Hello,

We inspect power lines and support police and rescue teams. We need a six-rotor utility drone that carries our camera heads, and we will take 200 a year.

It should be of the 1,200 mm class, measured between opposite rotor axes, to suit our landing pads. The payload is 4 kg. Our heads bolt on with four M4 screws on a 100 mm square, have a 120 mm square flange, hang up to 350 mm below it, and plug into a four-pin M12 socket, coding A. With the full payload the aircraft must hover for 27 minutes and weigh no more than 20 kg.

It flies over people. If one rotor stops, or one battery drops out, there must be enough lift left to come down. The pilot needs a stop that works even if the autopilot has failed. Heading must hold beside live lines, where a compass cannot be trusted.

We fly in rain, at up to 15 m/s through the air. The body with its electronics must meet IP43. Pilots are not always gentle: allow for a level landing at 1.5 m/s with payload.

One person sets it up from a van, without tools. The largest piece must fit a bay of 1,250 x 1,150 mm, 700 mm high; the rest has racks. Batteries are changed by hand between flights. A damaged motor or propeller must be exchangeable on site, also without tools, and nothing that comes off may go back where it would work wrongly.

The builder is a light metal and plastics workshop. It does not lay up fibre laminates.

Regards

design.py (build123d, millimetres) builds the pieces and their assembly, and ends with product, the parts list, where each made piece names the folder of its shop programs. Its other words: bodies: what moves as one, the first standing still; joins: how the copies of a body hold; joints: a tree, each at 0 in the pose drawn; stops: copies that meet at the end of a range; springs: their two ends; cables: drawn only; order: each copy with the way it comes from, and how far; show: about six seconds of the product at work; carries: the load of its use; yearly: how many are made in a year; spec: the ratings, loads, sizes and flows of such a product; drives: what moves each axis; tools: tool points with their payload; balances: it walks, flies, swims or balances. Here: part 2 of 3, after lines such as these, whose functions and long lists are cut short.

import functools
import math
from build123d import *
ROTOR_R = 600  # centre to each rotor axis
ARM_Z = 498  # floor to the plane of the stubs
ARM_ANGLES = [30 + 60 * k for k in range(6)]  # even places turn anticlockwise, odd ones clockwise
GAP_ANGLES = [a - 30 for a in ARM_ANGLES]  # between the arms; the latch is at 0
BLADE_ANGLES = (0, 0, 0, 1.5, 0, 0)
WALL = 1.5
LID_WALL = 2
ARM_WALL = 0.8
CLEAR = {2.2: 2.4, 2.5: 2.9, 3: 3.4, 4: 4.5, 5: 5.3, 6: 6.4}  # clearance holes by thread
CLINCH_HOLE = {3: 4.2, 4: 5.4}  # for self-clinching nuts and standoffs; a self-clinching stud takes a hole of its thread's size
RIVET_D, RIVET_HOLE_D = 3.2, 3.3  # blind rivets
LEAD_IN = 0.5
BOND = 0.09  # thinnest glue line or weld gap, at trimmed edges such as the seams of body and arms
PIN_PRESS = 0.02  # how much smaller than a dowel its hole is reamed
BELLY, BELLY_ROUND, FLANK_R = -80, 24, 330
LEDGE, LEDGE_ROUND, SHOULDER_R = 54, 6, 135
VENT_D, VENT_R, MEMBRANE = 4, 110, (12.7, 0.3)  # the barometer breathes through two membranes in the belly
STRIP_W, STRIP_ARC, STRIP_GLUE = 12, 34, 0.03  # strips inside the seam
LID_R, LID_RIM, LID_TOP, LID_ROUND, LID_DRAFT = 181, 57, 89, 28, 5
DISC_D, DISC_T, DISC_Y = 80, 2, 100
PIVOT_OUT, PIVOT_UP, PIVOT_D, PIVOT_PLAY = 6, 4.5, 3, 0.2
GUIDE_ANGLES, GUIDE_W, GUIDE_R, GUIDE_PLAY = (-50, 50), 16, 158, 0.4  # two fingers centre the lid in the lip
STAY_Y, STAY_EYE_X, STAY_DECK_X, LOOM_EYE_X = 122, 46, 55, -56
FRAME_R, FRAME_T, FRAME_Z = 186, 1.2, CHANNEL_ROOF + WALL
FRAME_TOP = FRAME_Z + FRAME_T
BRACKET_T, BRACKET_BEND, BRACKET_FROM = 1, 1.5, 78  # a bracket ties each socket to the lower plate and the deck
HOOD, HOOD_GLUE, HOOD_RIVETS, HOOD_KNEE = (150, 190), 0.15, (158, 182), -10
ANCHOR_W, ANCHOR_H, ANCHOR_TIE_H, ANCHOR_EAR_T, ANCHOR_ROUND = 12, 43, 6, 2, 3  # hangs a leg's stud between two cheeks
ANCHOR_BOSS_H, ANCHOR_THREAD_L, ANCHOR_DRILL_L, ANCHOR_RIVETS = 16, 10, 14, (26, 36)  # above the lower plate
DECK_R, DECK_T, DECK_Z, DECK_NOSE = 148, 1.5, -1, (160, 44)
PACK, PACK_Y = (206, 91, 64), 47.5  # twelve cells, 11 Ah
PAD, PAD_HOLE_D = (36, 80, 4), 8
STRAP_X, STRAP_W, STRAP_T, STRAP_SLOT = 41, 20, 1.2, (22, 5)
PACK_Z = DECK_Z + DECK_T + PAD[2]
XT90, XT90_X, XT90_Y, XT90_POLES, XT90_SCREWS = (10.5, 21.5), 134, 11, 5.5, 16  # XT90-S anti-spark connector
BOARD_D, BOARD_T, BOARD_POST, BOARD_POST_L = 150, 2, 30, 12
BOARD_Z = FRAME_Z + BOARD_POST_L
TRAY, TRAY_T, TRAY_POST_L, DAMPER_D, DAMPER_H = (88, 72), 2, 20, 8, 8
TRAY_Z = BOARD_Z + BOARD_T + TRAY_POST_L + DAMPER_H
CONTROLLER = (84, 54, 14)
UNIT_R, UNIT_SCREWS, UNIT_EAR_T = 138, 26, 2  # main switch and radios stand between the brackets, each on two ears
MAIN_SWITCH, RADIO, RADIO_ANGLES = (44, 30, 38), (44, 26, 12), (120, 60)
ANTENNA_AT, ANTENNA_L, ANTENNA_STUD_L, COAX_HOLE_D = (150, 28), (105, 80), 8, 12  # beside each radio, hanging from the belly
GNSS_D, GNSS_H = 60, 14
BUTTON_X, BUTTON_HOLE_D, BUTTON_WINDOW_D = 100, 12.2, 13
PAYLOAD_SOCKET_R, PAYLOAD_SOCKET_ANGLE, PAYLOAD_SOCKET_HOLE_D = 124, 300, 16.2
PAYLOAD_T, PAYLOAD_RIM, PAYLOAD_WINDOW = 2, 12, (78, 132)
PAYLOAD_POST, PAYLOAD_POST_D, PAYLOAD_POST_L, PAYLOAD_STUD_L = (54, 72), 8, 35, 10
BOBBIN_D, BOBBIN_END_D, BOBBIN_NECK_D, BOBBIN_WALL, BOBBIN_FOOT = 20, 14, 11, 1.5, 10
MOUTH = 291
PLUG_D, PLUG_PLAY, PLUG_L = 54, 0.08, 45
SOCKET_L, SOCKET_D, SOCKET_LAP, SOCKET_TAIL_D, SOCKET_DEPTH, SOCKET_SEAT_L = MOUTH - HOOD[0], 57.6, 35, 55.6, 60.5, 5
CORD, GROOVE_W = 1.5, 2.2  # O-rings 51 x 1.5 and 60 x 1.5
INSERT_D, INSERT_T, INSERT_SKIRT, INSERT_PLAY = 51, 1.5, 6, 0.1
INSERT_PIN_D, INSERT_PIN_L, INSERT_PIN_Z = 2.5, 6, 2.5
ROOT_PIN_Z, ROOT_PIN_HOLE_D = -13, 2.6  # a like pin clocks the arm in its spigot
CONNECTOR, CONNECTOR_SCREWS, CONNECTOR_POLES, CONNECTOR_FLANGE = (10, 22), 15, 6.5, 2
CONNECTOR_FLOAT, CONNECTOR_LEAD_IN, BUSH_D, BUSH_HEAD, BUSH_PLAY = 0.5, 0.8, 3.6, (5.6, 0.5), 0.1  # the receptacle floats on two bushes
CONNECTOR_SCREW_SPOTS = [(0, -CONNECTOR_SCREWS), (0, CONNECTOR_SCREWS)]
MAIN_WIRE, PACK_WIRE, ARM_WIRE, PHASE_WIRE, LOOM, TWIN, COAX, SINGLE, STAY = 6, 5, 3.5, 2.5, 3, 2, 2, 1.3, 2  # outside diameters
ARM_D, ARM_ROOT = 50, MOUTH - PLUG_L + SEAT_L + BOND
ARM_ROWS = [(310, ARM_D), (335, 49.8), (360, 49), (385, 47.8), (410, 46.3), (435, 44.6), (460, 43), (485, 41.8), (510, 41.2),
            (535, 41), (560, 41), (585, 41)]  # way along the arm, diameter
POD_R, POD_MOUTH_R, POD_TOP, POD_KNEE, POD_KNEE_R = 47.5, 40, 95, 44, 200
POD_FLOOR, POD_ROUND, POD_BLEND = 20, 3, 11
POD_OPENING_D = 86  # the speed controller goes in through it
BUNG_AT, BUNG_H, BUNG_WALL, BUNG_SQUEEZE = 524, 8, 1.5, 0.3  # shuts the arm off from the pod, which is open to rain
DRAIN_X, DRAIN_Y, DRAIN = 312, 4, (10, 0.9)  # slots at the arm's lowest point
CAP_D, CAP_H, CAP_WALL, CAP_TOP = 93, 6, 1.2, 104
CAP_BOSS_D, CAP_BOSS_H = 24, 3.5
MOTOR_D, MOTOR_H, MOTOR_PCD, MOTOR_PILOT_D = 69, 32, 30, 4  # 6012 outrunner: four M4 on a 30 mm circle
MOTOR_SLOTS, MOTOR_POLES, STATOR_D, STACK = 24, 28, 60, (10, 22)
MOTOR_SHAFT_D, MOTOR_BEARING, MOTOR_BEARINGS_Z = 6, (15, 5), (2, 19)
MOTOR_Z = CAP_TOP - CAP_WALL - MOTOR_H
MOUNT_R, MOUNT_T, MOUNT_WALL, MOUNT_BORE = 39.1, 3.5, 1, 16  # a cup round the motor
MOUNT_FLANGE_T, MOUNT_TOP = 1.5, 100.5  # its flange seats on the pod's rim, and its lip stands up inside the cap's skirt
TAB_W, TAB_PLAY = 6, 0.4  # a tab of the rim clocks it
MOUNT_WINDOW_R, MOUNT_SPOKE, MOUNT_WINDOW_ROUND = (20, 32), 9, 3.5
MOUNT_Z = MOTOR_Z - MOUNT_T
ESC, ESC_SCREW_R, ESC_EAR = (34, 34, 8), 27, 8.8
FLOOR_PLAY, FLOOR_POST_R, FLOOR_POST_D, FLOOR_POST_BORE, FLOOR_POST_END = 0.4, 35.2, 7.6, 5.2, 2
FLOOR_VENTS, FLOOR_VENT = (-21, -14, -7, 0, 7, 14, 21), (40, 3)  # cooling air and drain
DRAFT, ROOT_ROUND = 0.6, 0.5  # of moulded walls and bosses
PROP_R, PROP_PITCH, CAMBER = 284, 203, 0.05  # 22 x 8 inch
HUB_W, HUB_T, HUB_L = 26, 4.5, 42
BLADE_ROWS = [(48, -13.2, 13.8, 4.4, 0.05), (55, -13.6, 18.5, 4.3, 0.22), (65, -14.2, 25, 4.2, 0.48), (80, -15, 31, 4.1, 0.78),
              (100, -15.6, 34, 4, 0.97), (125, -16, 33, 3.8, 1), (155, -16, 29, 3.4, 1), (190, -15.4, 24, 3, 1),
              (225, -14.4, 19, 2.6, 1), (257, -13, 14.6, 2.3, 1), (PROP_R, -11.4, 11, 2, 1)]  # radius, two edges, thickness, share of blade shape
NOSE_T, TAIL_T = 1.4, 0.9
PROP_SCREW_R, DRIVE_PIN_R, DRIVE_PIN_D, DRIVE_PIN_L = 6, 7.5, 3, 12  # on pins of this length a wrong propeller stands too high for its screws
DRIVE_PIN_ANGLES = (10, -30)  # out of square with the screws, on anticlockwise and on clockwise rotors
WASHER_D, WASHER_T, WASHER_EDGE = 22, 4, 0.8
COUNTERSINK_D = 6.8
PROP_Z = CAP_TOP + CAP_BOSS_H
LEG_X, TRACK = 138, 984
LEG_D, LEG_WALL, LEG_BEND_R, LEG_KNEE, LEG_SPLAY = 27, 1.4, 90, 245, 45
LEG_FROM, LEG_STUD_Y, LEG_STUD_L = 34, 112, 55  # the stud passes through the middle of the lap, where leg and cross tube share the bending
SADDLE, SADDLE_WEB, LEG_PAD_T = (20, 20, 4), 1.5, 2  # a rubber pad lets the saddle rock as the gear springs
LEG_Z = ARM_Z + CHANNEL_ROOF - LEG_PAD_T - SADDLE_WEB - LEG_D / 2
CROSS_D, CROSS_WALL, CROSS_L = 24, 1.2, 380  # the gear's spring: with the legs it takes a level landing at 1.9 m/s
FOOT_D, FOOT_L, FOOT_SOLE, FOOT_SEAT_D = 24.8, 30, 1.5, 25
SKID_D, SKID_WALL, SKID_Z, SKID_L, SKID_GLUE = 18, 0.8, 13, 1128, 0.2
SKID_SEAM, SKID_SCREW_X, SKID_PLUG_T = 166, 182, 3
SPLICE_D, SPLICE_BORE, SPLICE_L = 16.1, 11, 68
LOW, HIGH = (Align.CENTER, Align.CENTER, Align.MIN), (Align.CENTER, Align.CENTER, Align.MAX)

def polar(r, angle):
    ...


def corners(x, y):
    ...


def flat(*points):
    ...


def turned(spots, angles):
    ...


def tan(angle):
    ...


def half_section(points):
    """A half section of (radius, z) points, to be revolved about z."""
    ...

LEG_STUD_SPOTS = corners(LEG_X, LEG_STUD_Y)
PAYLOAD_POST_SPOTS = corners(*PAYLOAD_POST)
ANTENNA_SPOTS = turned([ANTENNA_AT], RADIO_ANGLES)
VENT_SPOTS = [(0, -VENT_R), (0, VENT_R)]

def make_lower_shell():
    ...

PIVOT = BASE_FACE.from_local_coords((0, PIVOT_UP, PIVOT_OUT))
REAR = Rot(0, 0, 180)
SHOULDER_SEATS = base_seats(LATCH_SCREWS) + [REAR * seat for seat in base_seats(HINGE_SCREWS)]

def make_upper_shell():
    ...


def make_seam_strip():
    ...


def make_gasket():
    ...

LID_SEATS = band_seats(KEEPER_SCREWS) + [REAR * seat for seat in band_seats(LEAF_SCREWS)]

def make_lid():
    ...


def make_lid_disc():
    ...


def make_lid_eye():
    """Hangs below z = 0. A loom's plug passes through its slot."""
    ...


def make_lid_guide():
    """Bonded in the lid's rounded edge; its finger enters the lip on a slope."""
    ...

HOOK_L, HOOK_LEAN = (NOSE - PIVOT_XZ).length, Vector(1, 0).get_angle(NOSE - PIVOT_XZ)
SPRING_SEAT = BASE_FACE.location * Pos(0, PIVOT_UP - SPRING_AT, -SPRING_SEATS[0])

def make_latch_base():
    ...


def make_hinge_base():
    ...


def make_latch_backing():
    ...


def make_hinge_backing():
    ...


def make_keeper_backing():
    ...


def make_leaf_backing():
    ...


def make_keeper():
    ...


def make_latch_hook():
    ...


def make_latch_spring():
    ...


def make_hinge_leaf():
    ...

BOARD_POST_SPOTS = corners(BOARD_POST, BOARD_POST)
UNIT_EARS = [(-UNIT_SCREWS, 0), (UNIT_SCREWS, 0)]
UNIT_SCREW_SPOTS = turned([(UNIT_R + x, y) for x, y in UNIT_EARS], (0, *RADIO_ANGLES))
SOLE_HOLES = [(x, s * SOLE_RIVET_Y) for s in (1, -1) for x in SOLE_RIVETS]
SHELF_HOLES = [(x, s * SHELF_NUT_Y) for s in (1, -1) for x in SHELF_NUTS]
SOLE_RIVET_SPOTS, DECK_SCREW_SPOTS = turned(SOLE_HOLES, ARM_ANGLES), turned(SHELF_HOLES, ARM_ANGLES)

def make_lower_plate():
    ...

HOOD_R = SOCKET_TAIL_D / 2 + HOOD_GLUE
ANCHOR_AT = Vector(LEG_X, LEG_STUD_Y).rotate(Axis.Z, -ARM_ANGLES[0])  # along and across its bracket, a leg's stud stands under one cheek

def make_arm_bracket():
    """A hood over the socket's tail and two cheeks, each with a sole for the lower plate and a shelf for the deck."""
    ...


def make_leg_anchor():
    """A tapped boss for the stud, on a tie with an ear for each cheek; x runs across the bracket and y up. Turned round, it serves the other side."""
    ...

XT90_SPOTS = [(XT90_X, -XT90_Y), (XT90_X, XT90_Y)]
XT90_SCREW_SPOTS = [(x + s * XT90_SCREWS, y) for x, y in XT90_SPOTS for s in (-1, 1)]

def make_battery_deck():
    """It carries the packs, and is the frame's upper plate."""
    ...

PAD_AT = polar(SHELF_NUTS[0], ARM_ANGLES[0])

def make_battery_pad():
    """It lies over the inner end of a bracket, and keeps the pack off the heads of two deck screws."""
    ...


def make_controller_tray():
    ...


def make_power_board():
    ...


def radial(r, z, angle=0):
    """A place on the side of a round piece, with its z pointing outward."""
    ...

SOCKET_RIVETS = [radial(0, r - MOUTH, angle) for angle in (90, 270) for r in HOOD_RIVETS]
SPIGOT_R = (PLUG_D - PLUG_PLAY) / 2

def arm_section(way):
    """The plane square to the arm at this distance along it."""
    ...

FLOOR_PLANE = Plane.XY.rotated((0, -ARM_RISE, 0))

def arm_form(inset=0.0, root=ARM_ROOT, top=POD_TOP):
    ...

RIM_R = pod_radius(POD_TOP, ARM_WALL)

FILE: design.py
def make_left_arm_half():
    """Arm and pod are one monocoque of two pressed halves. The root pin enters the one or the other, as the keyway faces up or down."""
    with BuildPart() as half:
        add(arm_form())
        add(arm_form(ARM_WALL, ARM_ROOT - 2, POD_TOP + 2), mode=Mode.SUBTRACT)
        with Locations((ROTOR_R, 0, 0)):
            Cylinder(POD_OPENING_D / 2, POD_KNEE, align=LOW, mode=Mode.SUBTRACT)
        with BuildSketch(Plane((ROTOR_R, 0, POD_TOP))):
            Circle(POD_MOUTH_R)
            Circle(RIM_R, mode=Mode.SUBTRACT)
            Rectangle(POD_R, TAB_W, align=(Align.MAX, Align.CENTER), mode=Mode.INTERSECT)
        extrude(amount=MOUNT_TOP - POD_TOP)
        split(bisect_by=Plane.XZ.offset(-BOND), keep=Keep.BOTTOM)
        with Locations((MOUTH + ROOT_PIN_Z, 0, 0)):
            Cylinder(ROOT_PIN_HOLE_D / 2, 2 * ARM_D, rotation=(90, 0, 0), mode=Mode.SUBTRACT)
        with BuildSketch():
            with Locations((DRAIN_X, DRAIN_Y)):
                SlotOverall(*DRAIN)
        extrude(amount=-ARM_D, mode=Mode.SUBTRACT)
    return half.part


def make_right_arm_half():
    with BuildPart() as half:
        add(make_left_arm_half())
        mirror(about=Plane.XZ, mode=Mode.REPLACE)
    return half.part


BUNG_R = ARM_ROWS[-1][1] / 2 - ARM_WALL + BUNG_SQUEEZE
BUNG_FLOOR_R = BUNG_R - 1.5 * BUNG_SQUEEZE


def make_arm_bung():
    """A cup whose lip presses on the arm's bore; its floor grips the three leads."""
    with BuildPart() as bung:
        revolve(half_section([(0, 0), (BUNG_FLOOR_R, 0), (BUNG_R, BUNG_H), (BUNG_R - BUNG_WALL, BUNG_H),
                              (BUNG_R - BUNG_WALL - BUNG_SQUEEZE, BUNG_WALL), (0, BUNG_WALL)]), Axis.Z)
        for y, d in ((-CONNECTOR_POLES, ARM_WIRE), (0, TWIN), (CONNECTOR_POLES, ARM_WIRE)):
            with Locations((0, y)):
                Hole(d / 2)
    return bung.part


MOUNT_H, MOUNT_SEAT = MOUNT_TOP - MOUNT_Z, POD_TOP - MOUNT_Z
MOUNT_PILOT = [(MOUNT_R - LEAD_IN, 0), (MOUNT_R, LEAD_IN), (MOUNT_R, MOUNT_SEAT), (POD_MOUTH_R, MOUNT_SEAT)]
MOUNT_LIP = [(MOUNT_R, MOUNT_H), (MOUNT_R, MOUNT_SEAT + MOUNT_FLANGE_T), (POD_MOUTH_R, MOUNT_SEAT + MOUNT_FLANGE_T)]
MOUNT_CUP = [(MOUNT_R - MOUNT_WALL, MOUNT_H), (MOUNT_R - MOUNT_WALL, MOUNT_T), (MOUNT_BORE / 2, MOUNT_T)]
MOTOR_SCREW_SPOTS = flat(*(polar(MOTOR_PCD / 2, 45 + 90 * k) for k in range(4)))
ESC_SCREW_SPOTS = flat(polar(ESC_SCREW_R, 45), polar(ESC_SCREW_R, 225))
FLOOR_POST_SPOTS = flat(*(polar(FLOOR_POST_R, 120 * k) for k in range(3)))


def make_motor_mount():
    with BuildPart() as mount:
        revolve(half_section(MOUNT_PILOT + MOUNT_LIP[::-1] + MOUNT_CUP + [(MOUNT_BORE / 2, 0)]), Axis.Z)
        with Locations((-MOUNT_R, 0, MOUNT_SEAT)):
            Box(TAB_W, TAB_W + TAB_PLAY, MOUNT_H, align=LOW, mode=Mode.SUBTRACT)
        with BuildSketch() as windows:
            Circle(MOUNT_WINDOW_R[1])
            Circle(MOUNT_WINDOW_R[0], mode=Mode.SUBTRACT)
            for angle in (45, 135):
                Rectangle(MOTOR_D + 2, MOUNT_SPOKE, rotation=angle, mode=Mode.SUBTRACT)
            fillet(windows.vertices(), MOUNT_WINDOW_ROUND)
        extrude(amount=MOUNT_T, mode=Mode.SUBTRACT)
        for spots, d in ((MOTOR_SCREW_SPOTS, CLEAR[4]), (ESC_SCREW_SPOTS, 3), (FLOOR_POST_SPOTS, 2.5)):
            with Locations(*spots):
                Hole(d / 2)
    return mount.part


FLOOR_HEIGHT = MOUNT_Z - POD_FLOOR  # from the middle of the floor up to the motor mount
FLOOR_R = POD_OPENING_D / 2 - FLOOR_PLAY


def floor_bore():
    """The well in each post, up which its screw goes, below the post's end."""
    depth = FLOOR_HEIGHT + POD_FLOOR
    with BuildPart() as well:
        with Locations((0, 0, FLOOR_HEIGHT - FLOOR_POST_END)):
            Cone(FLOOR_POST_BORE / 2 + depth * tan(DRAFT), FLOOR_POST_BORE / 2, depth, align=HIGH)
            Cylinder(CLEAR[2.5] / 2, FLOOR_POST_END, align=LOW)
    return well.part


def make_pod_floor():
    depth = FLOOR_HEIGHT + POD_FLOOR
    with BuildPart() as floor:
        Cone(FLOOR_R + POD_FLOOR * tan(DRAFT) / 2, FLOOR_R - POD_FLOOR * tan(DRAFT) * 1.5, 2 * POD_FLOOR)
        split(bisect_by=FLOOR_PLANE.offset(WALL), keep=Keep.BOTTOM)
        with BuildSketch(Plane.XY.offset(-POD_FLOOR)):
            with Locations(*[(0, y) for y in FLOOR_VENTS]):
                SlotOverall(*FLOOR_VENT)
        extrude(amount=2 * POD_FLOOR, mode=Mode.SUBTRACT)
        with Locations(*[(x, y, FLOOR_HEIGHT) for x, y in FLOOR_POST_SPOTS]):
            Cone(FLOOR_POST_D / 2 + depth * tan(DRAFT), FLOOR_POST_D / 2, depth, align=HIGH)
        split(bisect_by=FLOOR_PLANE)
        inside = floor.faces().filter_by(FLOOR_PLANE).sort_by(Axis.Z)[-1]
        fillet([e for wire in inside.inner_wires() if wire.length < FLOOR_VENT[0] for e in wire.edges()], ROOT_ROUND)
        with Locations(*FLOOR_POST_SPOTS):
            add(floor_bore(), mode=Mode.SUBTRACT)
    return floor.part


# ================================================================ rotor
CAP_EDGE = 0.6
CAP_TOP_SIDE = [(CAP_BOSS_D / 2 - 0.3, CAP_BOSS_H), (CAP_BOSS_D / 2, CAP_BOSS_H - 0.3), (CAP_BOSS_D / 2, 0), (CAP_D / 2 - CAP_EDGE, 0), (CAP_D / 2, -CAP_EDGE)]
CAP_SKIRT = [(CAP_D / 2 - 0.3, -CAP_H), (CAP_D / 2, 0.3 - CAP_H)]
CAP_INSIDE = [(CAP_D / 2 - CAP_WALL, -CAP_H), (CAP_D / 2 - CAP_WALL, -CAP_WALL), (0, -CAP_WALL)]
PROP_SCREW_SPOTS = [(0, -PROP_SCREW_R), (0, PROP_SCREW_R)]
DRIVE_PIN_PAIRS = {hand: turned([(-DRIVE_PIN_R, 0), (DRIVE_PIN_R, 0)], [angle]) for hand, angle in zip((1, -1), DRIVE_PIN_ANGLES)}
DRIVE_PIN_SPOTS = DRIVE_PIN_PAIRS[1] + DRIVE_PIN_PAIRS[-1]  # cap and washer have holes for both directions
HUB_HOLES = {MOTOR_PILOT_D + 0.1: [(0, 0)], CLEAR[3]: PROP_SCREW_SPOTS}


def make_motor_cap():
    with BuildPart() as cap:
        revolve(half_section([(0, CAP_BOSS_H)] + CAP_TOP_SIDE + CAP_SKIRT[::-1] + CAP_INSIDE), Axis.Z)
        Hole(MOTOR_PILOT_D / 2)
        for spots, d in ((PROP_SCREW_SPOTS, CLEAR[3]), (DRIVE_PIN_SPOTS, DRIVE_PIN_D - PIN_PRESS)):
            with Locations(*spots):
                Hole(d / 2)
    return cap.part


def chord_line(row, hand):
    """The ends of a section's chord as (x, z). hand: 1 turns anticlockwise and leads with -x, -1 leads with +x."""
    r, x0, x1, _, share = row
    drop = hand * share * PROP_PITCH / (2 * math.pi * r) * (x1 - x0) / 2
    return Vector(x0, HUB_T / 2 + drop), Vector(x1, HUB_T / 2 - drop)


def blade_section(row, hand, side=1):
    """A thin cambered section; at the hub it is a plain bar with round edges."""
    r, _, _, thick, share = row
    lead, trail = chord_line(row, hand)[::hand]
    nose, tail = (thick + (t - thick) * share for t in (NOSE_T, TAIL_T))
    chord, edge = trail - lead, (nose + tail) / 2

    def spot(along, up):
        p = lead + chord * along
        return Vector(side * p.X, side * r, p.Y + up + 4 * CAMBER * share * chord.length * along * (1 - along))

    stations = [(nose / 2 / chord.length, nose), *[(s, edge + (thick - edge) * f) for s, f in ((0.15, 0.72), (0.35, 1), (0.65, 0.68))],
                (1 - tail / 2 / chord.length, tail)]
    upper, lower = ([spot(along, s * t / 2) for along, t in stations] for s in (1, -1))
    knots = [0, 0.13, 0.34, 0.66, 1]
    return Wire([Edge.make_spline(upper, parameters=knots), Edge.make_three_point_arc(upper[-1], spot(1, 0), lower[-1]),
                 Edge.make_spline(lower, parameters=knots), Edge.make_three_point_arc(lower[0], spot(0, 0), upper[0])])


HUB_ROW = (HUB_L, -HUB_W / 2, HUB_W / 2, HUB_T, 0)


def propeller(hand):
    """Bought in balanced pairs. Both hands have one outline, opposite twist, and pin holes of their own."""
    with BuildPart() as prop:
        with BuildSketch(Plane.XZ):
            with Locations((0, HUB_T / 2)):
                SlotOverall(HUB_W, HUB_T)
        extrude(amount=HUB_L, both=True)
        for side in (1, -1):
            add(Solid.make_loft([blade_section(row, hand, side) for row in [HUB_ROW] + BLADE_ROWS]))
        for d, spots in {**HUB_HOLES, DRIVE_PIN_D + 0.1: DRIVE_PIN_PAIRS[hand]}.items():
            with Locations(*spots):
                Cylinder(d / 2, 3 * HUB_T, mode=Mode.SUBTRACT)
    return prop.part


def make_propeller_ccw():
    return propeller(1)


def make_propeller_cw():
    return propeller(-1)


def make_propeller_washer():
    with BuildPart() as washer:
        Cylinder(WASHER_D / 2, WASHER_T, align=LOW)
        chamfer(washer.edges().sort_by(Axis.Z)[-1], WASHER_EDGE)
        with Locations(*[(x, y, WASHER_T) for x, y in PROP_SCREW_SPOTS]):
            CounterSinkHole(CLEAR[3] / 2, COUNTERSINK_D / 2, counter_sink_angle=90)
        with Locations(*DRIVE_PIN_SPOTS):
            Hole((DRIVE_PIN_D + 0.2) / 2)
    return washer.part


# ================================================================ landing gear
LEG_CORNERS = [(LEG_FROM, LEG_Z), (LEG_KNEE, LEG_Z), (TRACK / 2, LEG_Z - (TRACK / 2 - LEG_KNEE) * tan(LEG_SPLAY)), (TRACK / 2, FOOT_SOLE)]


def make_leg():
    with BuildPart() as leg:
        with BuildLine(Plane.YZ):
            FilletPolyline(*LEG_CORNERS, radius=LEG_BEND_R)
        with BuildSketch(Plane((0, *LEG_CORNERS[0]), (1, 0, 0), (0, 1, 0))):
            Circle(LEG_D / 2)
            Circle(LEG_D / 2 - LEG_WALL, mode=Mode.SUBTRACT)
        sweep()
        with Locations((0, LEG_STUD_Y, LEG_Z)):
            Cylinder(CLEAR[5] / 2, 2 * LEG_D, mode=Mode.SUBTRACT)
        with Locations((0, TRACK / 2, FOOT_SOLE)):
            Cylinder(FOOT_SEAT_D / 2, FOOT_L, align=LOW, mode=Mode.SUBTRACT)
        with Locations((0, TRACK / 2, SKID_Z)):
            Cylinder((SKID_D + SKID_GLUE) / 2, 2 * LEG_D, rotation=(0, 90, 0), mode=Mode.SUBTRACT)
    return leg.part


def tube(d, wall, length, holes=(), hole_d=0):
    """Along x from 0, with holes from above."""
    with BuildPart() as piece:
        with BuildSketch(Plane.YZ):
            Circle(d / 2)
            Circle(d / 2 - wall, mode=Mode.SUBTRACT)
        extrude(amount=length)
        for x in holes:
            with Locations((x, 0, d)):
                Cylinder(hole_d / 2, d, align=HIGH, mode=Mode.SUBTRACT)
    return piece.part


CROSS_END = [(CROSS_D / 2 - 0.4, CROSS_L / 2), (CROSS_D / 2, CROSS_L / 2 - 2)]
SKID_END_L = SKID_L / 2 - SKID_PLUG_T - SKID_SEAM


def make_cross_tube():
    """Along z, about its middle; the legs slide over its ends."""
    with BuildPart() as cross:
        revolve(half_section([(0, CROSS_L / 2), *CROSS_END, (CROSS_D / 2, 0), (0, 0)]), Axis.Z)
        with Locations(radial(0, LEG_STUD_Y)):
            Cylinder(CLEAR[5] / 2, 2 * CROSS_D, mode=Mode.SUBTRACT)
        mirror(about=Plane.XY)
        Hole(CROSS_D / 2 - CROSS_WALL)
    return cross.part


def make_skid_middle():
    return tube(SKID_D, SKID_WALL, 2 * SKID_SEAM)


def make_skid_end():
    return tube(SKID_D, SKID_WALL, SKID_END_L, [SKID_SCREW_X - SKID_SEAM], CLEAR[2.5])


def make_skid_splice():
    """Along z, with the skid's seam at z = 0."""
    with BuildPart() as splice:
        Cylinder(SPLICE_D / 2, SPLICE_L)
        chamfer(splice.edges().filter_by(GeomType.CIRCLE), LEAD_IN)
        Hole(SPLICE_BORE / 2)
        with Locations(radial(0, SKID_SCREW_X - SKID_SEAM)):
            Cylinder(2.5 / 2, SKID_D, align=LOW, mode=Mode.SUBTRACT)
    return splice.part


FOOT_OUTSIDE = [(FOOT_D / 2 - LEAD_IN, FOOT_L), (FOOT_D / 2, FOOT_L - LEAD_IN), (FOOT_D / 2, FOOT_SOLE), (LEG_D / 2, FOOT_SOLE), (LEG_D / 2, 0)]


def make_leg_foot():
    """The tee inside the end of a leg, through which the skid runs."""
    with BuildPart() as foot:
        revolve(half_section([(0, FOOT_L), *FOOT_OUTSIDE, (0, 0)]), Axis.Z)
        with Locations(radial(0, SKID_Z)):
            Cylinder((SKID_D + SKID_GLUE) / 2, 2 * LEG_D, mode=Mode.SUBTRACT)
    return foot.part


def make_leg_saddle():
    with BuildPart() as saddle:
        Box(*SADDLE, align=LOW)
        with Locations((0, 0, SADDLE_WEB + LEG_D / 2)):
            Cylinder(LEG_D / 2, 2 * SADDLE[1], rotation=(90, 0, 0), mode=Mode.SUBTRACT)
        Hole(CLEAR[5] / 2)
    return saddle.part


def make_leg_pad():
    with BuildPart() as pad:
        with BuildSketch():
            RectangleRounded(*SADDLE[:2], 2)
            Circle(CLEAR[5] / 2, mode=Mode.SUBTRACT)
        extrude(amount=LEG_PAD_T)
    return pad.part


# ================================================================ bought units
def make_motor_base():
    bore, width = MOTOR_BEARING
    with BuildPart() as base:
        with BuildSketch():
            Circle(STATOR_D / 2 - 2)
            with PolarLocations(STATOR_D / 2 + 2, 4):
                Circle(13, mode=Mode.SUBTRACT)  # air and phase leads pass between the four arms
        extrude(amount=3)
        Cylinder(MOTOR_PCD / 2 + 3.5, 6, align=LOW)
        Cylinder(bore / 2 + 2.5, MOTOR_BEARINGS_Z[1] + width, align=LOW)  # bearing tube
        with BuildSketch(Plane.XY.offset(STACK[0])):
            Circle(STATOR_D / 2 - 13)
            with PolarLocations(13.5, 8):
                Circle(2.5, mode=Mode.SUBTRACT)
        extrude(amount=STACK[1] - STACK[0])  # carries the stator
        Hole(bore / 2 - 1.5)
        Cylinder(bore / 2, MOTOR_BEARINGS_Z[0] + width, align=LOW, mode=Mode.SUBTRACT)
        with Locations((0, 0, MOTOR_BEARINGS_Z[1])):
            Cylinder(bore / 2, width, align=LOW, mode=Mode.SUBTRACT)
        with Locations(*MOTOR_SCREW_SPOTS):
            Cylinder(4 / 2, 6, align=LOW, mode=Mode.SUBTRACT)
    return base.part


def make_motor_stator():
    r = STATOR_D / 2
    with BuildPart() as stator:
        with BuildSketch(Plane.XY.offset(STACK[0])):
            Circle(r)
            Circle(r - 1, mode=Mode.SUBTRACT)
            with PolarLocations(r, MOTOR_SLOTS, 180 / MOTOR_SLOTS):
                Rectangle(4, 1.6, mode=Mode.SUBTRACT)  # between the pole shoes
            with PolarLocations(r - 6, MOTOR_SLOTS):
                Rectangle(11, 2)  # teeth
            Circle(r - 10.5)
            Circle(r - 13, mode=Mode.SUBTRACT)
        extrude(amount=STACK[1] - STACK[0])
    return stator.part


WINDING_Z = STACK[0] - 3.5


def make_motor_windings():
    r, middle, stack = STATOR_D / 2, sum(STACK) / 2, STACK[1] - STACK[0]
    with BuildPart() as coil:
        with BuildSketch(Plane.YZ.offset(r - 10.2)):
            with Locations((0, middle)):
                RectangleRounded(4.8, stack + 5, 2)
                Rectangle(2, stack, mode=Mode.SUBTRACT)
        extrude(amount=8.8)
    with BuildPart() as windings:
        with BuildSketch(Plane.XY.offset(WINDING_Z)):
            Circle(r - 2)
            Circle(r - 6, mode=Mode.SUBTRACT)  # the ring that joins the coils into three phases
        extrude(amount=1.8)
        with PolarLocations(0, MOTOR_SLOTS):
            add(coil.part)
    return windings.part


def make_motor_bell():
    r, shaft, hub = MOTOR_D / 2, MOTOR_SHAFT_D / 2 - 0.02, MOTOR_H - 7.5
    with BuildPart() as bell:
        revolve(half_section([(0, 0.8), (shaft + 1.2, 0.8), (shaft + 1.2, MOTOR_BEARINGS_Z[0] - 0.05), (shaft, MOTOR_BEARINGS_Z[0] - 0.05),
                              (shaft, hub - 0.45), (shaft + 1.2, hub - 0.45), (shaft + 1.2, hub), (11, hub), (11, MOTOR_H - 5), (r - 1.7, MOTOR_H - 5),
                              (r - 1.7, STACK[0] - 2), (r, STACK[0] - 2), (r, MOTOR_H - 4), (r - 1.5, MOTOR_H - 2.5), (12, MOTOR_H - 2.5), (12, MOTOR_H),
                              (MOTOR_PILOT_D / 2 - 0.02, MOTOR_H), (MOTOR_PILOT_D / 2 - 0.02, MOTOR_H + 8), (MOTOR_PILOT_D / 2 - 0.5, MOTOR_H + 8.5),
                              (0, MOTOR_H + 8.5)]), Axis.Z)
        with BuildSketch(Plane.XY.offset(STACK[0])):
            Circle(r - 1)
            Circle(STATOR_D / 2 + 0.4, mode=Mode.SUBTRACT)
            with PolarLocations(STATOR_D / 2, MOTOR_POLES):
                Rectangle(5, 1.4, mode=Mode.SUBTRACT)  # between the magnets
        extrude(amount=STACK[1] - STACK[0])
        with BuildSketch(Plane.XY.offset(MOTOR_H - 5)):
            Circle(r - 4)
            Circle(14, mode=Mode.SUBTRACT)
            for angle in (0, 60, 120):
                Rectangle(2 * r, 5, rotation=angle, mode=Mode.SUBTRACT)  # six spokes
        extrude(amount=2.5, mode=Mode.SUBTRACT)
        with Locations(*[(x, y, hub) for x, y in PROP_SCREW_SPOTS]):
            Cylinder(3 / 2, MOTOR_H - hub, align=LOW, mode=Mode.SUBTRACT)
    return bell.part


def ring(d, bore, height):
    with BuildPart() as piece:
        Cylinder(d / 2, height, align=LOW)
        Hole(bore / 2)
    return piece.part


def make_motor_bearing():
    return ring(MOTOR_BEARING[0], MOTOR_SHAFT_D, MOTOR_BEARING[1])


ESC_MIDDLE = -4 - ESC[2] / 2


def make_speed_controller():
    """Hangs below z = 0 on two ears: supply and signal enter at -x, the phases leave at +x."""
    with BuildPart() as esc:
        with Locations((0, 0, ESC_MIDDLE)):
            Box(*ESC)
        fillet(esc.edges().filter_by(Axis.Z), 3)
        with Locations((0, 0, ESC_MIDDLE - ESC[2] / 2)):
            with GridLocations(0, 4, 1, 7):
                Box(ESC[0] - 8, 1.2, 5, align=HIGH)  # cooling fins
        with Locations(*ESC_SCREW_SPOTS):
            Cylinder(5, ESC_EAR, align=HIGH)
            Hole(CLEAR[3] / 2)
    return esc.part


CUP_L, CONNECTOR_REACH = 7, 7.9


def connector_half(hole):
    with BuildPart() as half:
        with BuildSketch():
            RectangleRounded(CONNECTOR[0] + 3, 2 * CONNECTOR_SCREWS + 8, 2)
            with Locations(*CONNECTOR_SCREW_SPOTS):
                Circle(hole / 2, mode=Mode.SUBTRACT)
        extrude(amount=CONNECTOR_FLANGE)
        with BuildSketch():
            RectangleRounded(*CONNECTOR, 2)
        extrude(amount=-3)
        for y, d in ((-CONNECTOR_POLES, 4), (0, 2.4), (CONNECTOR_POLES, 4)):
            with Locations((0, y)):
                Cylinder(d / 2, CUP_L, align=HIGH)  # solder cups
    return half.part


def connector_nose(play):
    """Two cut corners key the connector."""
    with BuildSketch(Plane.XY.offset(CONNECTOR_FLANGE)) as nose:
        Rectangle(CONNECTOR[0] - 2 - play, CONNECTOR[1] - 2 - play)
        chamfer(nose.vertices().group_by(Axis.X)[-1], 2)
    return nose.sketch


def make_arm_receptacle():
    with BuildPart() as receptacle:
        add(connector_half(BUSH_D + 2 * CONNECTOR_FLOAT))
        extrude(connector_nose(0.2), amount=CONNECTOR_REACH)
        chamfer(receptacle.faces().sort_by(Axis.Z)[-1].edges(), CONNECTOR_LEAD_IN)
        with Locations(*[(0, y, CONNECTOR_FLANGE) for y in (-CONNECTOR_POLES, CONNECTOR_POLES)]):
            Cylinder(1.75, CONNECTOR_REACH, align=LOW, mode=Mode.SUBTRACT)
        with Locations(*[(0, y, CONNECTOR_FLANGE) for y in (-1.3, 1.3)]):
            Cylinder(0.5, CONNECTOR_REACH, align=LOW, mode=Mode.SUBTRACT)
    return receptacle.part


BUSH_L = CONNECTOR_FLANGE + BUSH_PLAY + BUSH_HEAD[1]


def make_receptacle_bush():
    """The screw clamps it on the insert, and leaves the receptacle free under its head."""
    with BuildPart() as bush:
        Cylinder(BUSH_D / 2, BUSH_L, align=LOW)
        with Locations((0, 0, BUSH_L)):
            Cylinder(BUSH_HEAD[0] / 2, BUSH_HEAD[1], align=HIGH)
        Hole(CLEAR[2.2] / 2)
    return bush.part


def make_arm_plug():
    with BuildPart() as plug:
        add(connector_half(CLEAR[2.2]))
        with BuildSketch(Plane.XY.offset(CONNECTOR_FLANGE)):
            RectangleRounded(*CONNECTOR, 1)
        extrude(amount=CONNECTOR_REACH)
        extrude(connector_nose(0), amount=CONNECTOR_REACH, mode=Mode.SUBTRACT)
        chamfer(plug.faces().sort_by(Axis.Z)[-1].inner_wires()[0].edges(), CONNECTOR_LEAD_IN / 2)
        with Locations(*[(0, y, CONNECTOR_FLANGE) for y in (-CONNECTOR_POLES, CONNECTOR_POLES)]):
            Cylinder(1.75, CONNECTOR_REACH - 2, align=LOW)
        chamfer(plug.edges(Select.LAST).group_by(Axis.Z)[-1], CONNECTOR_LEAD_IN / 2)
        with Locations(*[(0, y, CONNECTOR_FLANGE) for y in (-1.3, 1.3)]):
            Cylinder(0.5, CONNECTOR_REACH - 3, align=LOW)
    return plug.part

def case(size, radius):
    with BuildPart() as box:
        Box(*size, align=LOW)
        fillet(box.edges().filter_by(Axis.Z), radius)
        chamfer(box.faces().sort_by(Axis.Z)[-1].edges(), 1)
    return box.part


def make_battery():
    with BuildPart() as pack:
        Box(*PACK, align=LOW)
        fillet(pack.edges().filter_by(Axis.X), 4)
    return pack.part


def make_battery_strap():
    high = DECK_T + PAD[2] + PACK[2]
    with BuildPart() as strap:
        with BuildSketch(Plane.YZ):
            with Locations((0, high / 2)):
                RectangleRounded(PACK[1] + 2 * STRAP_T, high + 2 * STRAP_T, STRAP_T + 1)
                RectangleRounded(PACK[1], high, 1, mode=Mode.SUBTRACT)
        extrude(amount=STRAP_W / 2, both=True)
    return strap.part


XT90_FLANGE, XT90_NOSE, XT90_PLUG_H, XT90_CUP = 4, 9, 20, 9
XT90_EARS = [(0, -XT90_SCREWS), (0, XT90_SCREWS)]


def make_battery_socket():
    """Its flange lies under the deck, so that it stays on its leads when the deck is lifted out."""
    with BuildPart() as socket:
        with BuildSketch():
            RectangleRounded(XT90[0] + 2, 2 * XT90_SCREWS + 8, 3)
            with Locations(*XT90_EARS):
                Circle(3 / 2, mode=Mode.SUBTRACT)
        extrude(amount=-XT90_FLANGE)
        with BuildSketch():
            RectangleRounded(*XT90, 2)
            RectangleRounded(XT90[0] - 2, XT90[1] - 2, 1, mode=Mode.SUBTRACT)
        extrude(amount=XT90_NOSE)
        with Locations((0, -XT90_POLES), (0, XT90_POLES)):
            Cylinder(3.2, XT90_CUP, align=HIGH)
            Cylinder(2.25, XT90_NOSE - 1, align=LOW)
    return socket.part


def make_battery_plug():
    with BuildPart() as plug:
        with BuildSketch():
            RectangleRounded(XT90[0] - 2.1, XT90[1] - 2.1, 1)
        extrude(amount=XT90_NOSE)
        with BuildSketch(Plane.XY.offset(XT90_NOSE)):
            RectangleRounded(*XT90, 2)
        extrude(amount=XT90_PLUG_H - XT90_NOSE)
        with Locations((0, -XT90_POLES), (0, XT90_POLES)):
            Cylinder(2.25, XT90_NOSE, align=LOW, mode=Mode.SUBTRACT)
    return plug.part


PORT_DEPTH, PORT_H, GH3, GH6 = 1.5, 4.5, 7.2, 11  # sockets for JST GH plugs of three and six ways
SIGNAL_PORTS = [(26, 1), (0, 1), (-26, 1), (-26, -1), (0, -1), (26, -1)]  # x and side of the socket for each arm
RADIO_PORTS, PAYLOAD_PORT = [(-13, 1), (13, 1)], (13, -1)
REAR_PORTS = {"receiver 1": -18, "power B": -6, "power A": 6, "receiver 2": 18}


def make_flight_controller():
    with BuildPart() as unit:
        add(case(CONTROLLER, 3))
        for ports, width in ((SIGNAL_PORTS, GH3), (RADIO_PORTS + [PAYLOAD_PORT], GH6)):
            with Locations(*[(x, side * CONTROLLER[1] / 2, CONTROLLER[2] / 2) for x, side in ports]):
                Box(width, 2 * PORT_DEPTH, PORT_H, mode=Mode.SUBTRACT)
        with Locations(*[(-CONTROLLER[0] / 2, y, CONTROLLER[2] / 2) for y in REAR_PORTS.values()]):
            Box(2 * PORT_DEPTH, GH6, PORT_H, mode=Mode.SUBTRACT)
    return unit.part


def eared_case(size):
    with BuildPart() as unit:
        add(case(size, 2))
        with BuildSketch():
            SlotCenterToCenter(2 * UNIT_SCREWS, 9)
            with Locations(*UNIT_EARS):
                Circle(CLEAR[3] / 2, mode=Mode.SUBTRACT)
        extrude(amount=UNIT_EAR_T)
    return unit.part


def make_radio():
    """Supply and data at the inner socket and a switched output at the outer; the coax leaves at the side."""
    with BuildPart() as unit:
        add(eared_case(RADIO))
        for side, width in ((-1, GH6), (1, GH3)):
            with Locations((side * RADIO[0] / 4, 0, RADIO[2])):
                Box(PORT_H, width, 2 * PORT_DEPTH, mode=Mode.SUBTRACT)
        with Locations((ANTENNA_AT[0] - UNIT_R, RADIO[1] / 2, RADIO[2] / 2)):
            Cylinder(COAX, 2 * PORT_DEPTH, rotation=(90, 0, 0), mode=Mode.SUBTRACT)
    return unit.part


def antenna(length):
    with BuildPart() as whip:
        revolve(half_section([(0, ANTENNA_STUD_L), (3, ANTENNA_STUD_L), (3, 0), (7, 0), (7, -6), (4, -20), (3, -length), (0, -length)]), Axis.Z)
        fillet(whip.edges().filter_by(GeomType.CIRCLE).sort_by(Axis.Z)[0], 2)
    return whip.part


STOP_PORT, BUTTON_PORT_Z = (-14, 29), 20  # x and height of the socket for the receiver's lead, and height of that for the button's


def make_main_switch():
    """The packs' leads enter at its top, and the board's leave at its inner end."""
    with BuildPart() as unit:
        add(eared_case(MAIN_SWITCH))
        with Locations((STOP_PORT[0], MAIN_SWITCH[1] / 2, STOP_PORT[1])):
            Box(GH3, 2 * PORT_DEPTH, PORT_H, mode=Mode.SUBTRACT)
        with Locations((-MAIN_SWITCH[0] / 2, 0, BUTTON_PORT_Z)):
            Box(2 * PORT_DEPTH, GH3, PORT_H, mode=Mode.SUBTRACT)
    return unit.part


def make_satellite_receiver():
    with BuildPart() as unit:
        Cylinder(GNSS_D / 2, GNSS_H, align=HIGH)
        fillet(unit.edges().sort_by(Axis.Z)[0], 3)
        with Locations((-GNSS_D / 2, 0, -GNSS_H / 2)):
            Box(2 * PORT_DEPTH, GH6, PORT_H, mode=Mode.SUBTRACT)
    return unit.part


BUTTON_BARREL, BUTTON_THREAD_L, BUTTON_HEAD, BUTTON_HEAD_H = 12, 12, 14, 1.5
BUTTON_BUTTON, BUTTON_RAISE, BUTTON_TRAVEL = 9, 0.3, 1.5
BUTTON_DEPTH, BUTTON_TABS, BUTTON_TAB_L = 18, [(-2.5, 0), (2.5, 0)], 5
BUTTON_NUT, BUTTON_PANEL = 14, 2


def make_button_body():
    with BuildPart() as body:
        Cylinder(BUTTON_HEAD / 2, BUTTON_HEAD_H, align=LOW)
        chamfer(body.edges().sort_by(Axis.Z)[-1], 0.8)
        Cylinder(BUTTON_BARREL / 2, BUTTON_THREAD_L, align=HIGH)
        Cylinder(BUTTON_BARREL / 2 - 1, BUTTON_DEPTH, align=HIGH)  # plastic switch block
        with Locations(*[(x, y, -BUTTON_DEPTH - BUTTON_TAB_L / 2) for x, y in BUTTON_TABS]):
            Box(0.5, 2.2, BUTTON_TAB_L)
        with Locations(*[Location((x, y, -BUTTON_DEPTH - BUTTON_TAB_L + 2), (0, 90, 0)) for x, y in BUTTON_TABS]):
            Cylinder(0.6, 1, mode=Mode.SUBTRACT)
        with Locations((0, 0, BUTTON_HEAD_H - 2.6 - BUTTON_TRAVEL)):
            Cylinder(BUTTON_BUTTON / 2 + 0.1, 9, align=LOW, mode=Mode.SUBTRACT)
    return body.part


def make_button_button():
    with BuildPart() as button:
        with Locations((0, 0, BUTTON_HEAD_H - 2.5)):
            Cylinder(BUTTON_BUTTON / 2, 2.5 + BUTTON_RAISE, align=LOW)
        fillet(button.edges().sort_by(Axis.Z)[-1], 0.25)
    return button.part


def make_button_nut():
    with BuildPart() as nut:
        with BuildSketch(Plane.XY.offset(-BUTTON_PANEL)):
            RegularPolygon(BUTTON_NUT / 2, 6, major_radius=False)
            Circle(BUTTON_BARREL / 2 + 0.04, mode=Mode.SUBTRACT)
        extrude(amount=-3)
    return nut.part


M12_SPOTS, M12_PIN_D, M12_KEY_W = corners(1.945, 1.945), 1, 0.9
M12_MATE, M12_CORE, M12_DEEP, M12_THREAD = 12, 8.4, 9, 16
M12_FACE, M12_TAIL, M12_CUP = 10, 9, 4
M12_FLANGE, M12_FLANGE_T, M12_NUT, M12_PANEL, M12_NUT_T = 20, 3, 19, 2, 3
M12_L = M12_FACE + M12_TAIL + M12_CUP


def make_payload_socket():
    with BuildPart() as socket:
        with Locations((0, 0, -M12_TAIL)):
            Cylinder(M12_THREAD / 2, M12_TAIL + M12_FACE, align=LOW)
        Cylinder(M12_FLANGE / 2, M12_FLANGE_T, align=HIGH)
        chamfer(socket.faces().sort_by(Axis.Z)[-1].edges(), 0.4)
        Cylinder(M12_MATE / 2, 3 * M12_L, mode=Mode.SUBTRACT)
    return socket.part


def make_payload_socket_insert():
    with BuildPart() as insert:
        with Locations((0, 0, -M12_TAIL)):
            Cylinder(M12_MATE / 2 - 0.03, M12_TAIL + M12_FACE - M12_DEEP, align=LOW)
            Cylinder(M12_CORE / 2, M12_TAIL + M12_FACE - 0.5, align=LOW)
        with Locations((0, M12_CORE / 2, M12_FACE)):
            Box(M12_KEY_W, 0.7, 2 * M12_DEEP, mode=Mode.SUBTRACT)  # keyway of coding A
        with Locations(*M12_SPOTS):
            Cylinder(M12_PIN_D / 2 + 0.23, 3 * M12_L, mode=Mode.SUBTRACT)
    return insert.part


def make_payload_socket_contacts():
    with BuildPart() as contacts:
        with BuildSketch(Plane.XY.offset(-M12_TAIL - M12_CUP)):
            with Locations(*M12_SPOTS):
                Circle(M12_PIN_D / 2 + 0.2)
        extrude(amount=M12_L - 0.8)
        for z, depth in ((M12_FACE - 0.8, -M12_DEEP), (-M12_TAIL - M12_CUP, M12_CUP - 0.8)):  # for the plug's pins, and for the solder
            with BuildSketch(Plane.XY.offset(z)):
                with Locations(*M12_SPOTS):
                    Circle(M12_PIN_D / 2 + 0.02)
            extrude(amount=depth, mode=Mode.SUBTRACT)
    return contacts.part


def make_payload_socket_nut():
    with BuildPart() as nut:
        with BuildSketch(Plane.XY.offset(M12_PANEL)):
            RegularPolygon(M12_NUT / 2, 6, major_radius=False)
            Circle(M12_THREAD / 2 + 0.04, mode=Mode.SUBTRACT)
        extrude(amount=M12_NUT_T)
    return nut.part


def make_tray_damper():
    with BuildPart() as damper:
        Cylinder(DAMPER_D / 2, DAMPER_H, align=LOW)
        Cylinder(3 / 2, 5, align=HIGH)
        with Locations((0, 0, DAMPER_H)):
            Cylinder(3 / 2, 5, align=HIGH, mode=Mode.SUBTRACT)
    return damper.part


def make_payload_damper():
    """Two hollow barrels on a post: the plate presses the lower one on a washer, so nothing hangs from rubber."""
    bore, end, top = PAYLOAD_POST_D / 2, BOBBIN_END_D / 2, BELLY - FRAME_Z + PAYLOAD_POST_L
    with BuildPart() as damper:
        with BuildSketch(Plane.XZ):
            Polygon((bore, 0), (BOBBIN_NECK_D / 2, 0), (BOBBIN_NECK_D / 2, top), (bore, top), align=None)
            for low, high in ((0, BOBBIN_FOOT), (BOBBIN_FOOT + PAYLOAD_T, top)):
                for inset, mode in ((0, Mode.ADD), (BOBBIN_WALL, Mode.SUBTRACT)):
                    with BuildLine():
                        Polyline((end - inset / 2, high - inset), (bore, high - inset), (bore, low + inset), (end - inset / 2, low + inset))
                        ThreePointArc((end - inset / 2, low + inset), (BOBBIN_D / 2 - inset, (low + high) / 2), (end - inset / 2, high - inset))
                    make_face(mode=mode)
        revolve(axis=Axis.Z)
    return damper.part


def make_vent_membrane():
    with BuildPart() as membrane:
        Cylinder(MEMBRANE[0] / 2, MEMBRANE[1], align=LOW)
    return membrane.part


def make_skid_plug():
    with BuildPart() as plug:
        Cylinder(SKID_D / 2, SKID_PLUG_T, align=LOW)
        fillet(plug.edges().sort_by(Axis.Z)[-1], 1.2)
        Cylinder(SKID_D / 2 - SKID_WALL, 11, align=HIGH)
        Cylinder(SKID_D / 2 - SKID_WALL - 1.5, 11, align=HIGH, mode=Mode.SUBTRACT)
    return plug.part


# ================================================================ standard parts
def cap_screw(d, length):
    head, key = {2.5: (4.5, 2), 3: (5.5, 2.5), 4: (7, 3)}[d]
    with BuildPart() as screw:
        Cylinder(head / 2, d, align=LOW)
        chamfer(screw.edges().sort_by(Axis.Z)[-1], d / 10)
        Cylinder(d / 2, length, align=HIGH)
        with BuildSketch(Plane.XY.offset(d)):
            RegularPolygon(key / 2, 6, major_radius=False)
        extrude(amount=-0.55 * d, mode=Mode.SUBTRACT)
    return screw.part


def button_screw(d, length):
    head, high, key = {2.5: (4.7, 1.4, 1.5), 3: (5.7, 1.65, 2), 4: (7.6, 2.2, 2.5)}[d]
    with BuildPart() as screw:
        with BuildSketch(Plane.XZ):
            with BuildLine():
                Polyline((0.2 * head, high), (0, high), (0, -length), (d / 2, -length), (d / 2, 0), (head / 2, 0), (head / 2, 0.15 * high))
                RadiusArc((head / 2, 0.15 * high), (0.2 * head, high), -head / 2)
            make_face()
        revolve(axis=Axis.Z)
        with BuildSketch(Plane.XY.offset(high)):
            RegularPolygon(key / 2, 6, major_radius=False)
        extrude(amount=-0.6 * high, mode=Mode.SUBTRACT)
    return screw.part


def tapping_screw(length):
    with BuildPart() as screw:
        revolve(half_section([(0, 1.8), (1.4, 1.8), (2.1, 1.05), (2.1, 0), (1.1, 0), (1.1, 1.75 - length), (0.2, -length), (0, -length)]), Axis.Z)
        with Locations((0, 0, 1.8)):
            for angle in (0, 90):
                Box(2.2, 0.5, 1, rotation=(0, 0, angle), align=HIGH, mode=Mode.SUBTRACT)
    return screw.part


PROP_SCREW_L = 20


def make_propeller_screw():
    with BuildPart() as screw:
        revolve(half_section([(0, 0), (3.36, 0), (1.5, -1.86), (1.5, -PROP_SCREW_L), (0, -PROP_SCREW_L)]), Axis.Z)
        with BuildSketch():
            RegularPolygon(1, 6, major_radius=False)
        extrude(amount=-1.2, mode=Mode.SUBTRACT)
    return screw.part


def dowel(d, length):
    with BuildPart() as pin:
        Cylinder(d / 2, length, align=LOW)
        chamfer(pin.edges().filter_by(GeomType.CIRCLE), d / 10)
    return pin.part


def rivet(grip):
    """A closed-end blind rivet as set, with its head on z = 0."""
    r = RIVET_D / 2
    with BuildPart() as body:
        revolve(half_section([(0, 1.3), (1.6, 1.3), (3.35, 0.45), (3.35, 0), (r, 0), (r, -grip), (2.3, -grip - 1), (r, -grip - RIVET_D),
                              (0, -grip - RIVET_D)]), Axis.Z)
    return body.part


def stud(d, length):
    """Self-clinching: its head lies flush with the sheet at z = 0."""
    with BuildPart() as pin:
        Cylinder(d / 2, length, align=LOW)
        chamfer(pin.edges().sort_by(Axis.Z)[-1], 0.12 * d)
    return pin.part


def threaded_rod(d, length):
    with BuildPart() as rod:
        Cylinder(d / 2, length, align=HIGH)
        chamfer(rod.edges().sort_by(Axis.Z)[0], 0.12 * d)
    return rod.part


def o_ring(bore):
    with BuildPart() as seal:
        Torus((bore + CORD) / 2, CORD / 2)
    return seal.part


def make_antenna_nut():
    with BuildPart() as nut:
        with BuildSketch():
            RegularPolygon(5, 6, major_radius=False)
            Circle(6 / 2, mode=Mode.SUBTRACT)
        extrude(amount=3)
    return nut.part


WING_NUT_H = 6.5


def make_wing_nut():
    with BuildPart() as nut:
        Cone(5, 4, WING_NUT_H, align=LOW)
        with BuildSketch(Plane.YZ) as wings:
            Polygon((3, 1), (12.5, 9), (11, 13), (7.5, 13), (3, WING_NUT_H), align=None)
            fillet(wings.vertices().filter_by(lambda corner: corner.Y > WING_NUT_H), 2)
            mirror(about=Plane.YZ)
        extrude(amount=1, both=True)
        Hole(5 / 2)
    return nut.part


def clinch_nut(d):
    across, high = {3: (6.3, 1.5), 4: (7.9, 2)}[d]
    with BuildPart() as nut:
        Cylinder(across / 2, high, align=LOW)
        Cylinder(CLINCH_HOLE[d] / 2, 0.9, align=HIGH)
        Hole(d / 2)
    return nut.part


def make_tray_post():
    with BuildPart() as post:
        with BuildSketch():
            RegularPolygon(2.75, 6, major_radius=False)
        extrude(amount=TRAY_POST_L)
        Cylinder(3 / 2, 6, align=HIGH)
        with Locations((0, 0, TRAY_POST_L)):
            Cylinder(3 / 2, 8, align=HIGH, mode=Mode.SUBTRACT)
    return post.part


# ================================================================ places
BODY = Pos(0, 0, ARM_Z)
FLIP, ACROSS = Rot(180, 0, 0), Rot(0, 0, 90)
ARMS = [BODY * Rot(0, 0, angle) for angle in ARM_ANGLES]
PODS = [arm * Pos(ROTOR_R, 0, 0) for arm in ARMS]
MOTORS = [pod * Pos(0, 0, MOTOR_Z) for pod in PODS]
MOUNTS = [pod * Pos(0, 0, MOUNT_Z) for pod in PODS]
ROTORS = [pod * Rot(0, 0, angle) for pod, angle in zip(PODS, BLADE_ANGLES)]
DRIVE_PIN_PLACES = [rotor * Pos(x, y, CAP_TOP - CAP_WALL + 0.5) for k, rotor in enumerate(ROTORS) for x, y in DRIVE_PIN_PAIRS[(-1) ** k]]
# Key and keyway lie on top for anticlockwise arms and below for clockwise ones, so an arm stands upright only in a socket of its own direction.
JOINTS = [arm * Plane((MOUTH, 0, 0), (0, 0, (-1) ** k), (1, 0, 0)).location for k, arm in enumerate(ARMS)]
SOCKET_INSERTS = [joint * Pos(0, 0, -SOCKET_DEPTH) * REAR for joint in JOINTS]
SPIGOT_INSERTS = [joint * Pos(0, 0, -PLUG_L) * FLIP * REAR for joint in JOINTS]
INSERTS = SOCKET_INSERTS + SPIGOT_INSERTS
# Every connector stands the same way up, wherever the key lies: plus is on the same pole in all, and their cut corners stop an arm that is upside down.
RECEPTACLES, PLUGS = ([seat * Location((0, 0, INSERT_T), (0, 0, 180 * (k % 2))) for k, seat in enumerate(seats)] for seats in (SOCKET_INSERTS, SPIGOT_INSERTS))
PIN_TIP_R = SPIGOT_R - 0.2 - INSERT_PIN_L
BUNG_PLACE = arm_section(BUNG_AT).location
HOOD_SEATS = [joint * place * Pos(0, 0, HOOD_R + BRACKET_T) for joint in JOINTS for place in SOCKET_RIVETS]
LEG_SIGNS = corners(1, 1)
LEGS = [Pos(sx * LEG_X, 0, 0) * Rot(0, 0, 90 - 90 * sy) for sx, sy in LEG_SIGNS]
LEG_ARMS = (0, 2, 3, 5)  # the bracket over each leg
ANCHORS = [ARMS[k] * Pos(ANCHOR_AT.X, 0, FRAME_TOP) * Rot(0, 0, 90 - 90 * sx * sy) * Plane.YZ.location for k, (sx, sy) in zip(LEG_ARMS, LEG_SIGNS)]
ANCHOR_SEATS = [anchor * Pos(0, up, 0) * Rot(0, 90 * s, 0) * Pos(0, 0, HOOD_R + BRACKET_T) for anchor in ANCHORS for s in (1, -1) for up in ANCHOR_RIVETS]
SKID_HALVES = [Pos(0, sy * TRACK / 2, SKID_Z) * Rot(0, 0, 90 - 90 * sx) for sx, sy in LEG_SIGNS]
CROSS_PLACE = Plane((0, 0, LEG_Z), (0, 0, 1), (0, 1, 0)).location
EYE_SPOTS = [(x, s * y) for x, y in ((STAY_EYE_X, STAY_Y), (LOOM_EYE_X, DISC_Y)) for s in (-1, 1)]
SADDLE_REACH = LEG_D / 2 + SADDLE_WEB
PIVOT_PLACE = BODY * Plane(PIVOT, (1, 0, 0), (0, -1, 0)).location
LATCH_PIN_L, HINGE_PIN_L = 14, 30
SPRING_PLACE = BODY * SPRING_SEAT
PROP_TOP = PROP_Z + HUB_T + WASHER_T
BOARD_TOP = BOARD_Z + BOARD_T
BUTTON_PLACE = BODY * Pos(BUTTON_X, 0, BELLY) * FLIP
PAYLOAD_BAY = BODY * Rot(0, 0, PAYLOAD_SOCKET_ANGLE)
PAYLOAD_SOCKET_PLACE = PAYLOAD_BAY * Pos(PAYLOAD_SOCKET_R, 0, BELLY + WALL) * FLIP
RADIO_BAYS = [BODY * Rot(0, 0, angle) for angle in RADIO_ANGLES]
ON_FRAME = Pos(UNIT_R, 0, FRAME_TOP)
PAD_PLACES = [BODY * Pos(x, y, PACK_Z - PAD[2] / 2) * (FLIP if x * y < 0 else Location()) for x, y in corners(PAD_AT.X, PAD_AT.Y)]
PACK_SIDES = (-PACK_Y, PACK_Y)


def on_body(spots, z, turn=Location()):
    return [BODY * Pos(x, y, z) * turn for x, y in spots]


def each(places, spots, z=0, turn=Location()):
    return [place * Pos(x, y, z) * turn for place in places for x, y in spots]


def copies(piece, places):
    return [place * piece for place in places]


if __name__ == "__main__":
    left, right, radio, saddle = make_left_arm_half(), make_right_arm_half(), make_radio(), make_leg_saddle()
    frame_screw, frame_nut, small_pin = button_screw(3, 6), clinch_nut(3), dowel(INSERT_PIN_D, INSERT_PIN_L)
    assembly = Compound(children=[
        BODY * make_lower_shell(),  # Lower shell-1
        BODY * make_upper_shell(),  # Upper shell-1
        *copies(make_seam_strip(), [BODY * Rot(0, 0, a - STRIP_ARC / 2) for a in GAP_ANGLES]),  # Seam strip
        *copies(make_vent_membrane(), on_body(VENT_SPOTS, BELLY + WALL)),  # Vent membrane
        BODY * Pos(0, 0, LEDGE) * make_gasket(),  # Lid gasket-1
        BODY * make_lid(),  # Lid-1
        *copies(make_lid_disc(), on_body([(0, -DISC_Y), (0, DISC_Y)], LID_TOP)),  # Lid disc
        *copies(make_satellite_receiver(), on_body([(0, -DISC_Y), (0, DISC_Y)], LID_TOP - LID_WALL)),  # Satellite receiver
        *copies(make_lid_eye(), on_body(EYE_SPOTS, LID_TOP - LID_WALL)),  # Lid eye
        *copies(make_lid_guide(), [BODY * Rot(0, 0, angle) for angle in GUIDE_ANGLES]),  # Lid guide
        BODY * make_latch_base(),  # Latch base-1
        BODY * make_latch_backing(),  # Latch backing-1
        PIVOT_PLACE * Rot(0, 0, HOOK_LEAN) * make_latch_hook(),  # Latch hook-1
        PIVOT_PLACE * Pos(0, 0, -LATCH_PIN_L / 2) * dowel(PIVOT_D, LATCH_PIN_L),  # Latch pin-1
        SPRING_PLACE * make_latch_spring(),  # Latch spring-1
        BODY * make_keeper(),  # Keeper-1
        BODY * make_keeper_backing(),  # Keeper backing-1
        BODY * REAR * make_hinge_base(),  # Hinge base-1
        BODY * REAR * make_hinge_backing(),  # Hinge backing-1
        REAR * PIVOT_PLACE * Pos(0, 0, -HINGE_PIN_L / 2) * dowel(PIVOT_D, HINGE_PIN_L),  # Hinge pin-1
        BODY * REAR * make_hinge_leaf(),  # Hinge leaf-1
        BODY * REAR * make_leaf_backing(),  # Leaf backing-1
        *copies(tapping_screw(9.5), [BODY * seat for seat in SHOULDER_SEATS + LID_SEATS]),  # Fitting screw
        BODY * Pos(0, 0, FRAME_Z) * make_lower_plate(),  # Lower plate-1
        *copies(make_arm_bracket(), ARMS),  # Arm bracket
        *copies(rivet(FRAME_T + BRACKET_T), each(ARMS, SOLE_HOLES, FRAME_Z, FLIP)),  # Sole rivet
        *copies(rivet(HOOD_R + BRACKET_T - PLUG_D / 2), HOOD_SEATS),  # Socket rivet
        *copies(frame_nut, each(ARMS, SHELF_HOLES, DECK_Z - BRACKET_T, FLIP) + on_body(UNIT_SCREW_SPOTS, FRAME_Z, FLIP)),  # Frame nut
        *copies(make_leg_anchor(), ANCHORS),  # Leg anchor
        *copies(rivet(BRACKET_T + HOOD_GLUE + ANCHOR_EAR_T), ANCHOR_SEATS),  # Anchor rivet
        *copies(threaded_rod(5, LEG_STUD_L), on_body(LEG_STUD_SPOTS, FRAME_TOP + ANCHOR_THREAD_L)),  # Leg stud
        *copies(stud(4, PAYLOAD_STUD_L), on_body(PAYLOAD_POST_SPOTS, FRAME_TOP, FLIP)),  # Payload stud
        *copies(ring(CLINCH_HOLE[3], 3, BOARD_POST_L), on_body(BOARD_POST_SPOTS, FRAME_Z)),  # Board post
        *copies(frame_screw, on_body(DECK_SCREW_SPOTS + XT90_SCREW_SPOTS, DECK_Z + DECK_T)),  # Deck screw
        *copies(frame_screw, on_body(UNIT_SCREW_SPOTS, FRAME_TOP + UNIT_EAR_T)),  # Unit screw
        *copies(frame_screw, on_body(BOARD_POST_SPOTS, TRAY_Z + TRAY_T)),  # Tray screw
        BODY * Pos(0, 0, BOARD_Z) * make_power_board(),  # Power board-1
        *copies(make_tray_post(), on_body(BOARD_POST_SPOTS, BOARD_TOP)),  # Tray post
        *copies(make_tray_damper(), on_body(BOARD_POST_SPOTS, TRAY_Z - DAMPER_H)),  # Tray damper
        BODY * Pos(0, 0, TRAY_Z) * make_controller_tray(),  # Controller tray-1
        BODY * Pos(0, 0, TRAY_Z + TRAY_T) * make_flight_controller(),  # Flight controller-1
        BODY * ON_FRAME * make_main_switch(),  # Main switch-1
        RADIO_BAYS[0] * ON_FRAME * radio,  # Telemetry radio-1
        RADIO_BAYS[1] * ON_FRAME * radio,  # Control receiver-1
        BODY * Pos(*ANTENNA_SPOTS[0], BELLY) * antenna(ANTENNA_L[0]),  # Telemetry antenna-1
        BODY * Pos(*ANTENNA_SPOTS[1], BELLY) * antenna(ANTENNA_L[1]),  # Control antenna-1
        *copies(make_antenna_nut(), on_body(ANTENNA_SPOTS, BELLY + WALL)),  # Antenna nut
        BODY * Pos(0, 0, DECK_Z) * make_battery_deck(),  # Battery deck-1
        *copies(make_battery_socket(), on_body(XT90_SPOTS, DECK_Z, ACROSS)),  # Battery socket
        *copies(make_battery_pad(), PAD_PLACES),  # Battery pad
        *copies(make_battery(), on_body([(0, y) for y in PACK_SIDES], PACK_Z)),  # Battery
        *copies(make_battery_strap(), on_body(corners(STRAP_X, PACK_Y), DECK_Z)),  # Battery strap
        *copies(make_battery_plug(), on_body(XT90_SPOTS, DECK_Z, ACROSS)),  # Battery plug
        BUTTON_PLACE * make_button_body(),  # Power button body-1
        BUTTON_PLACE * make_button_button(),  # Power button-1
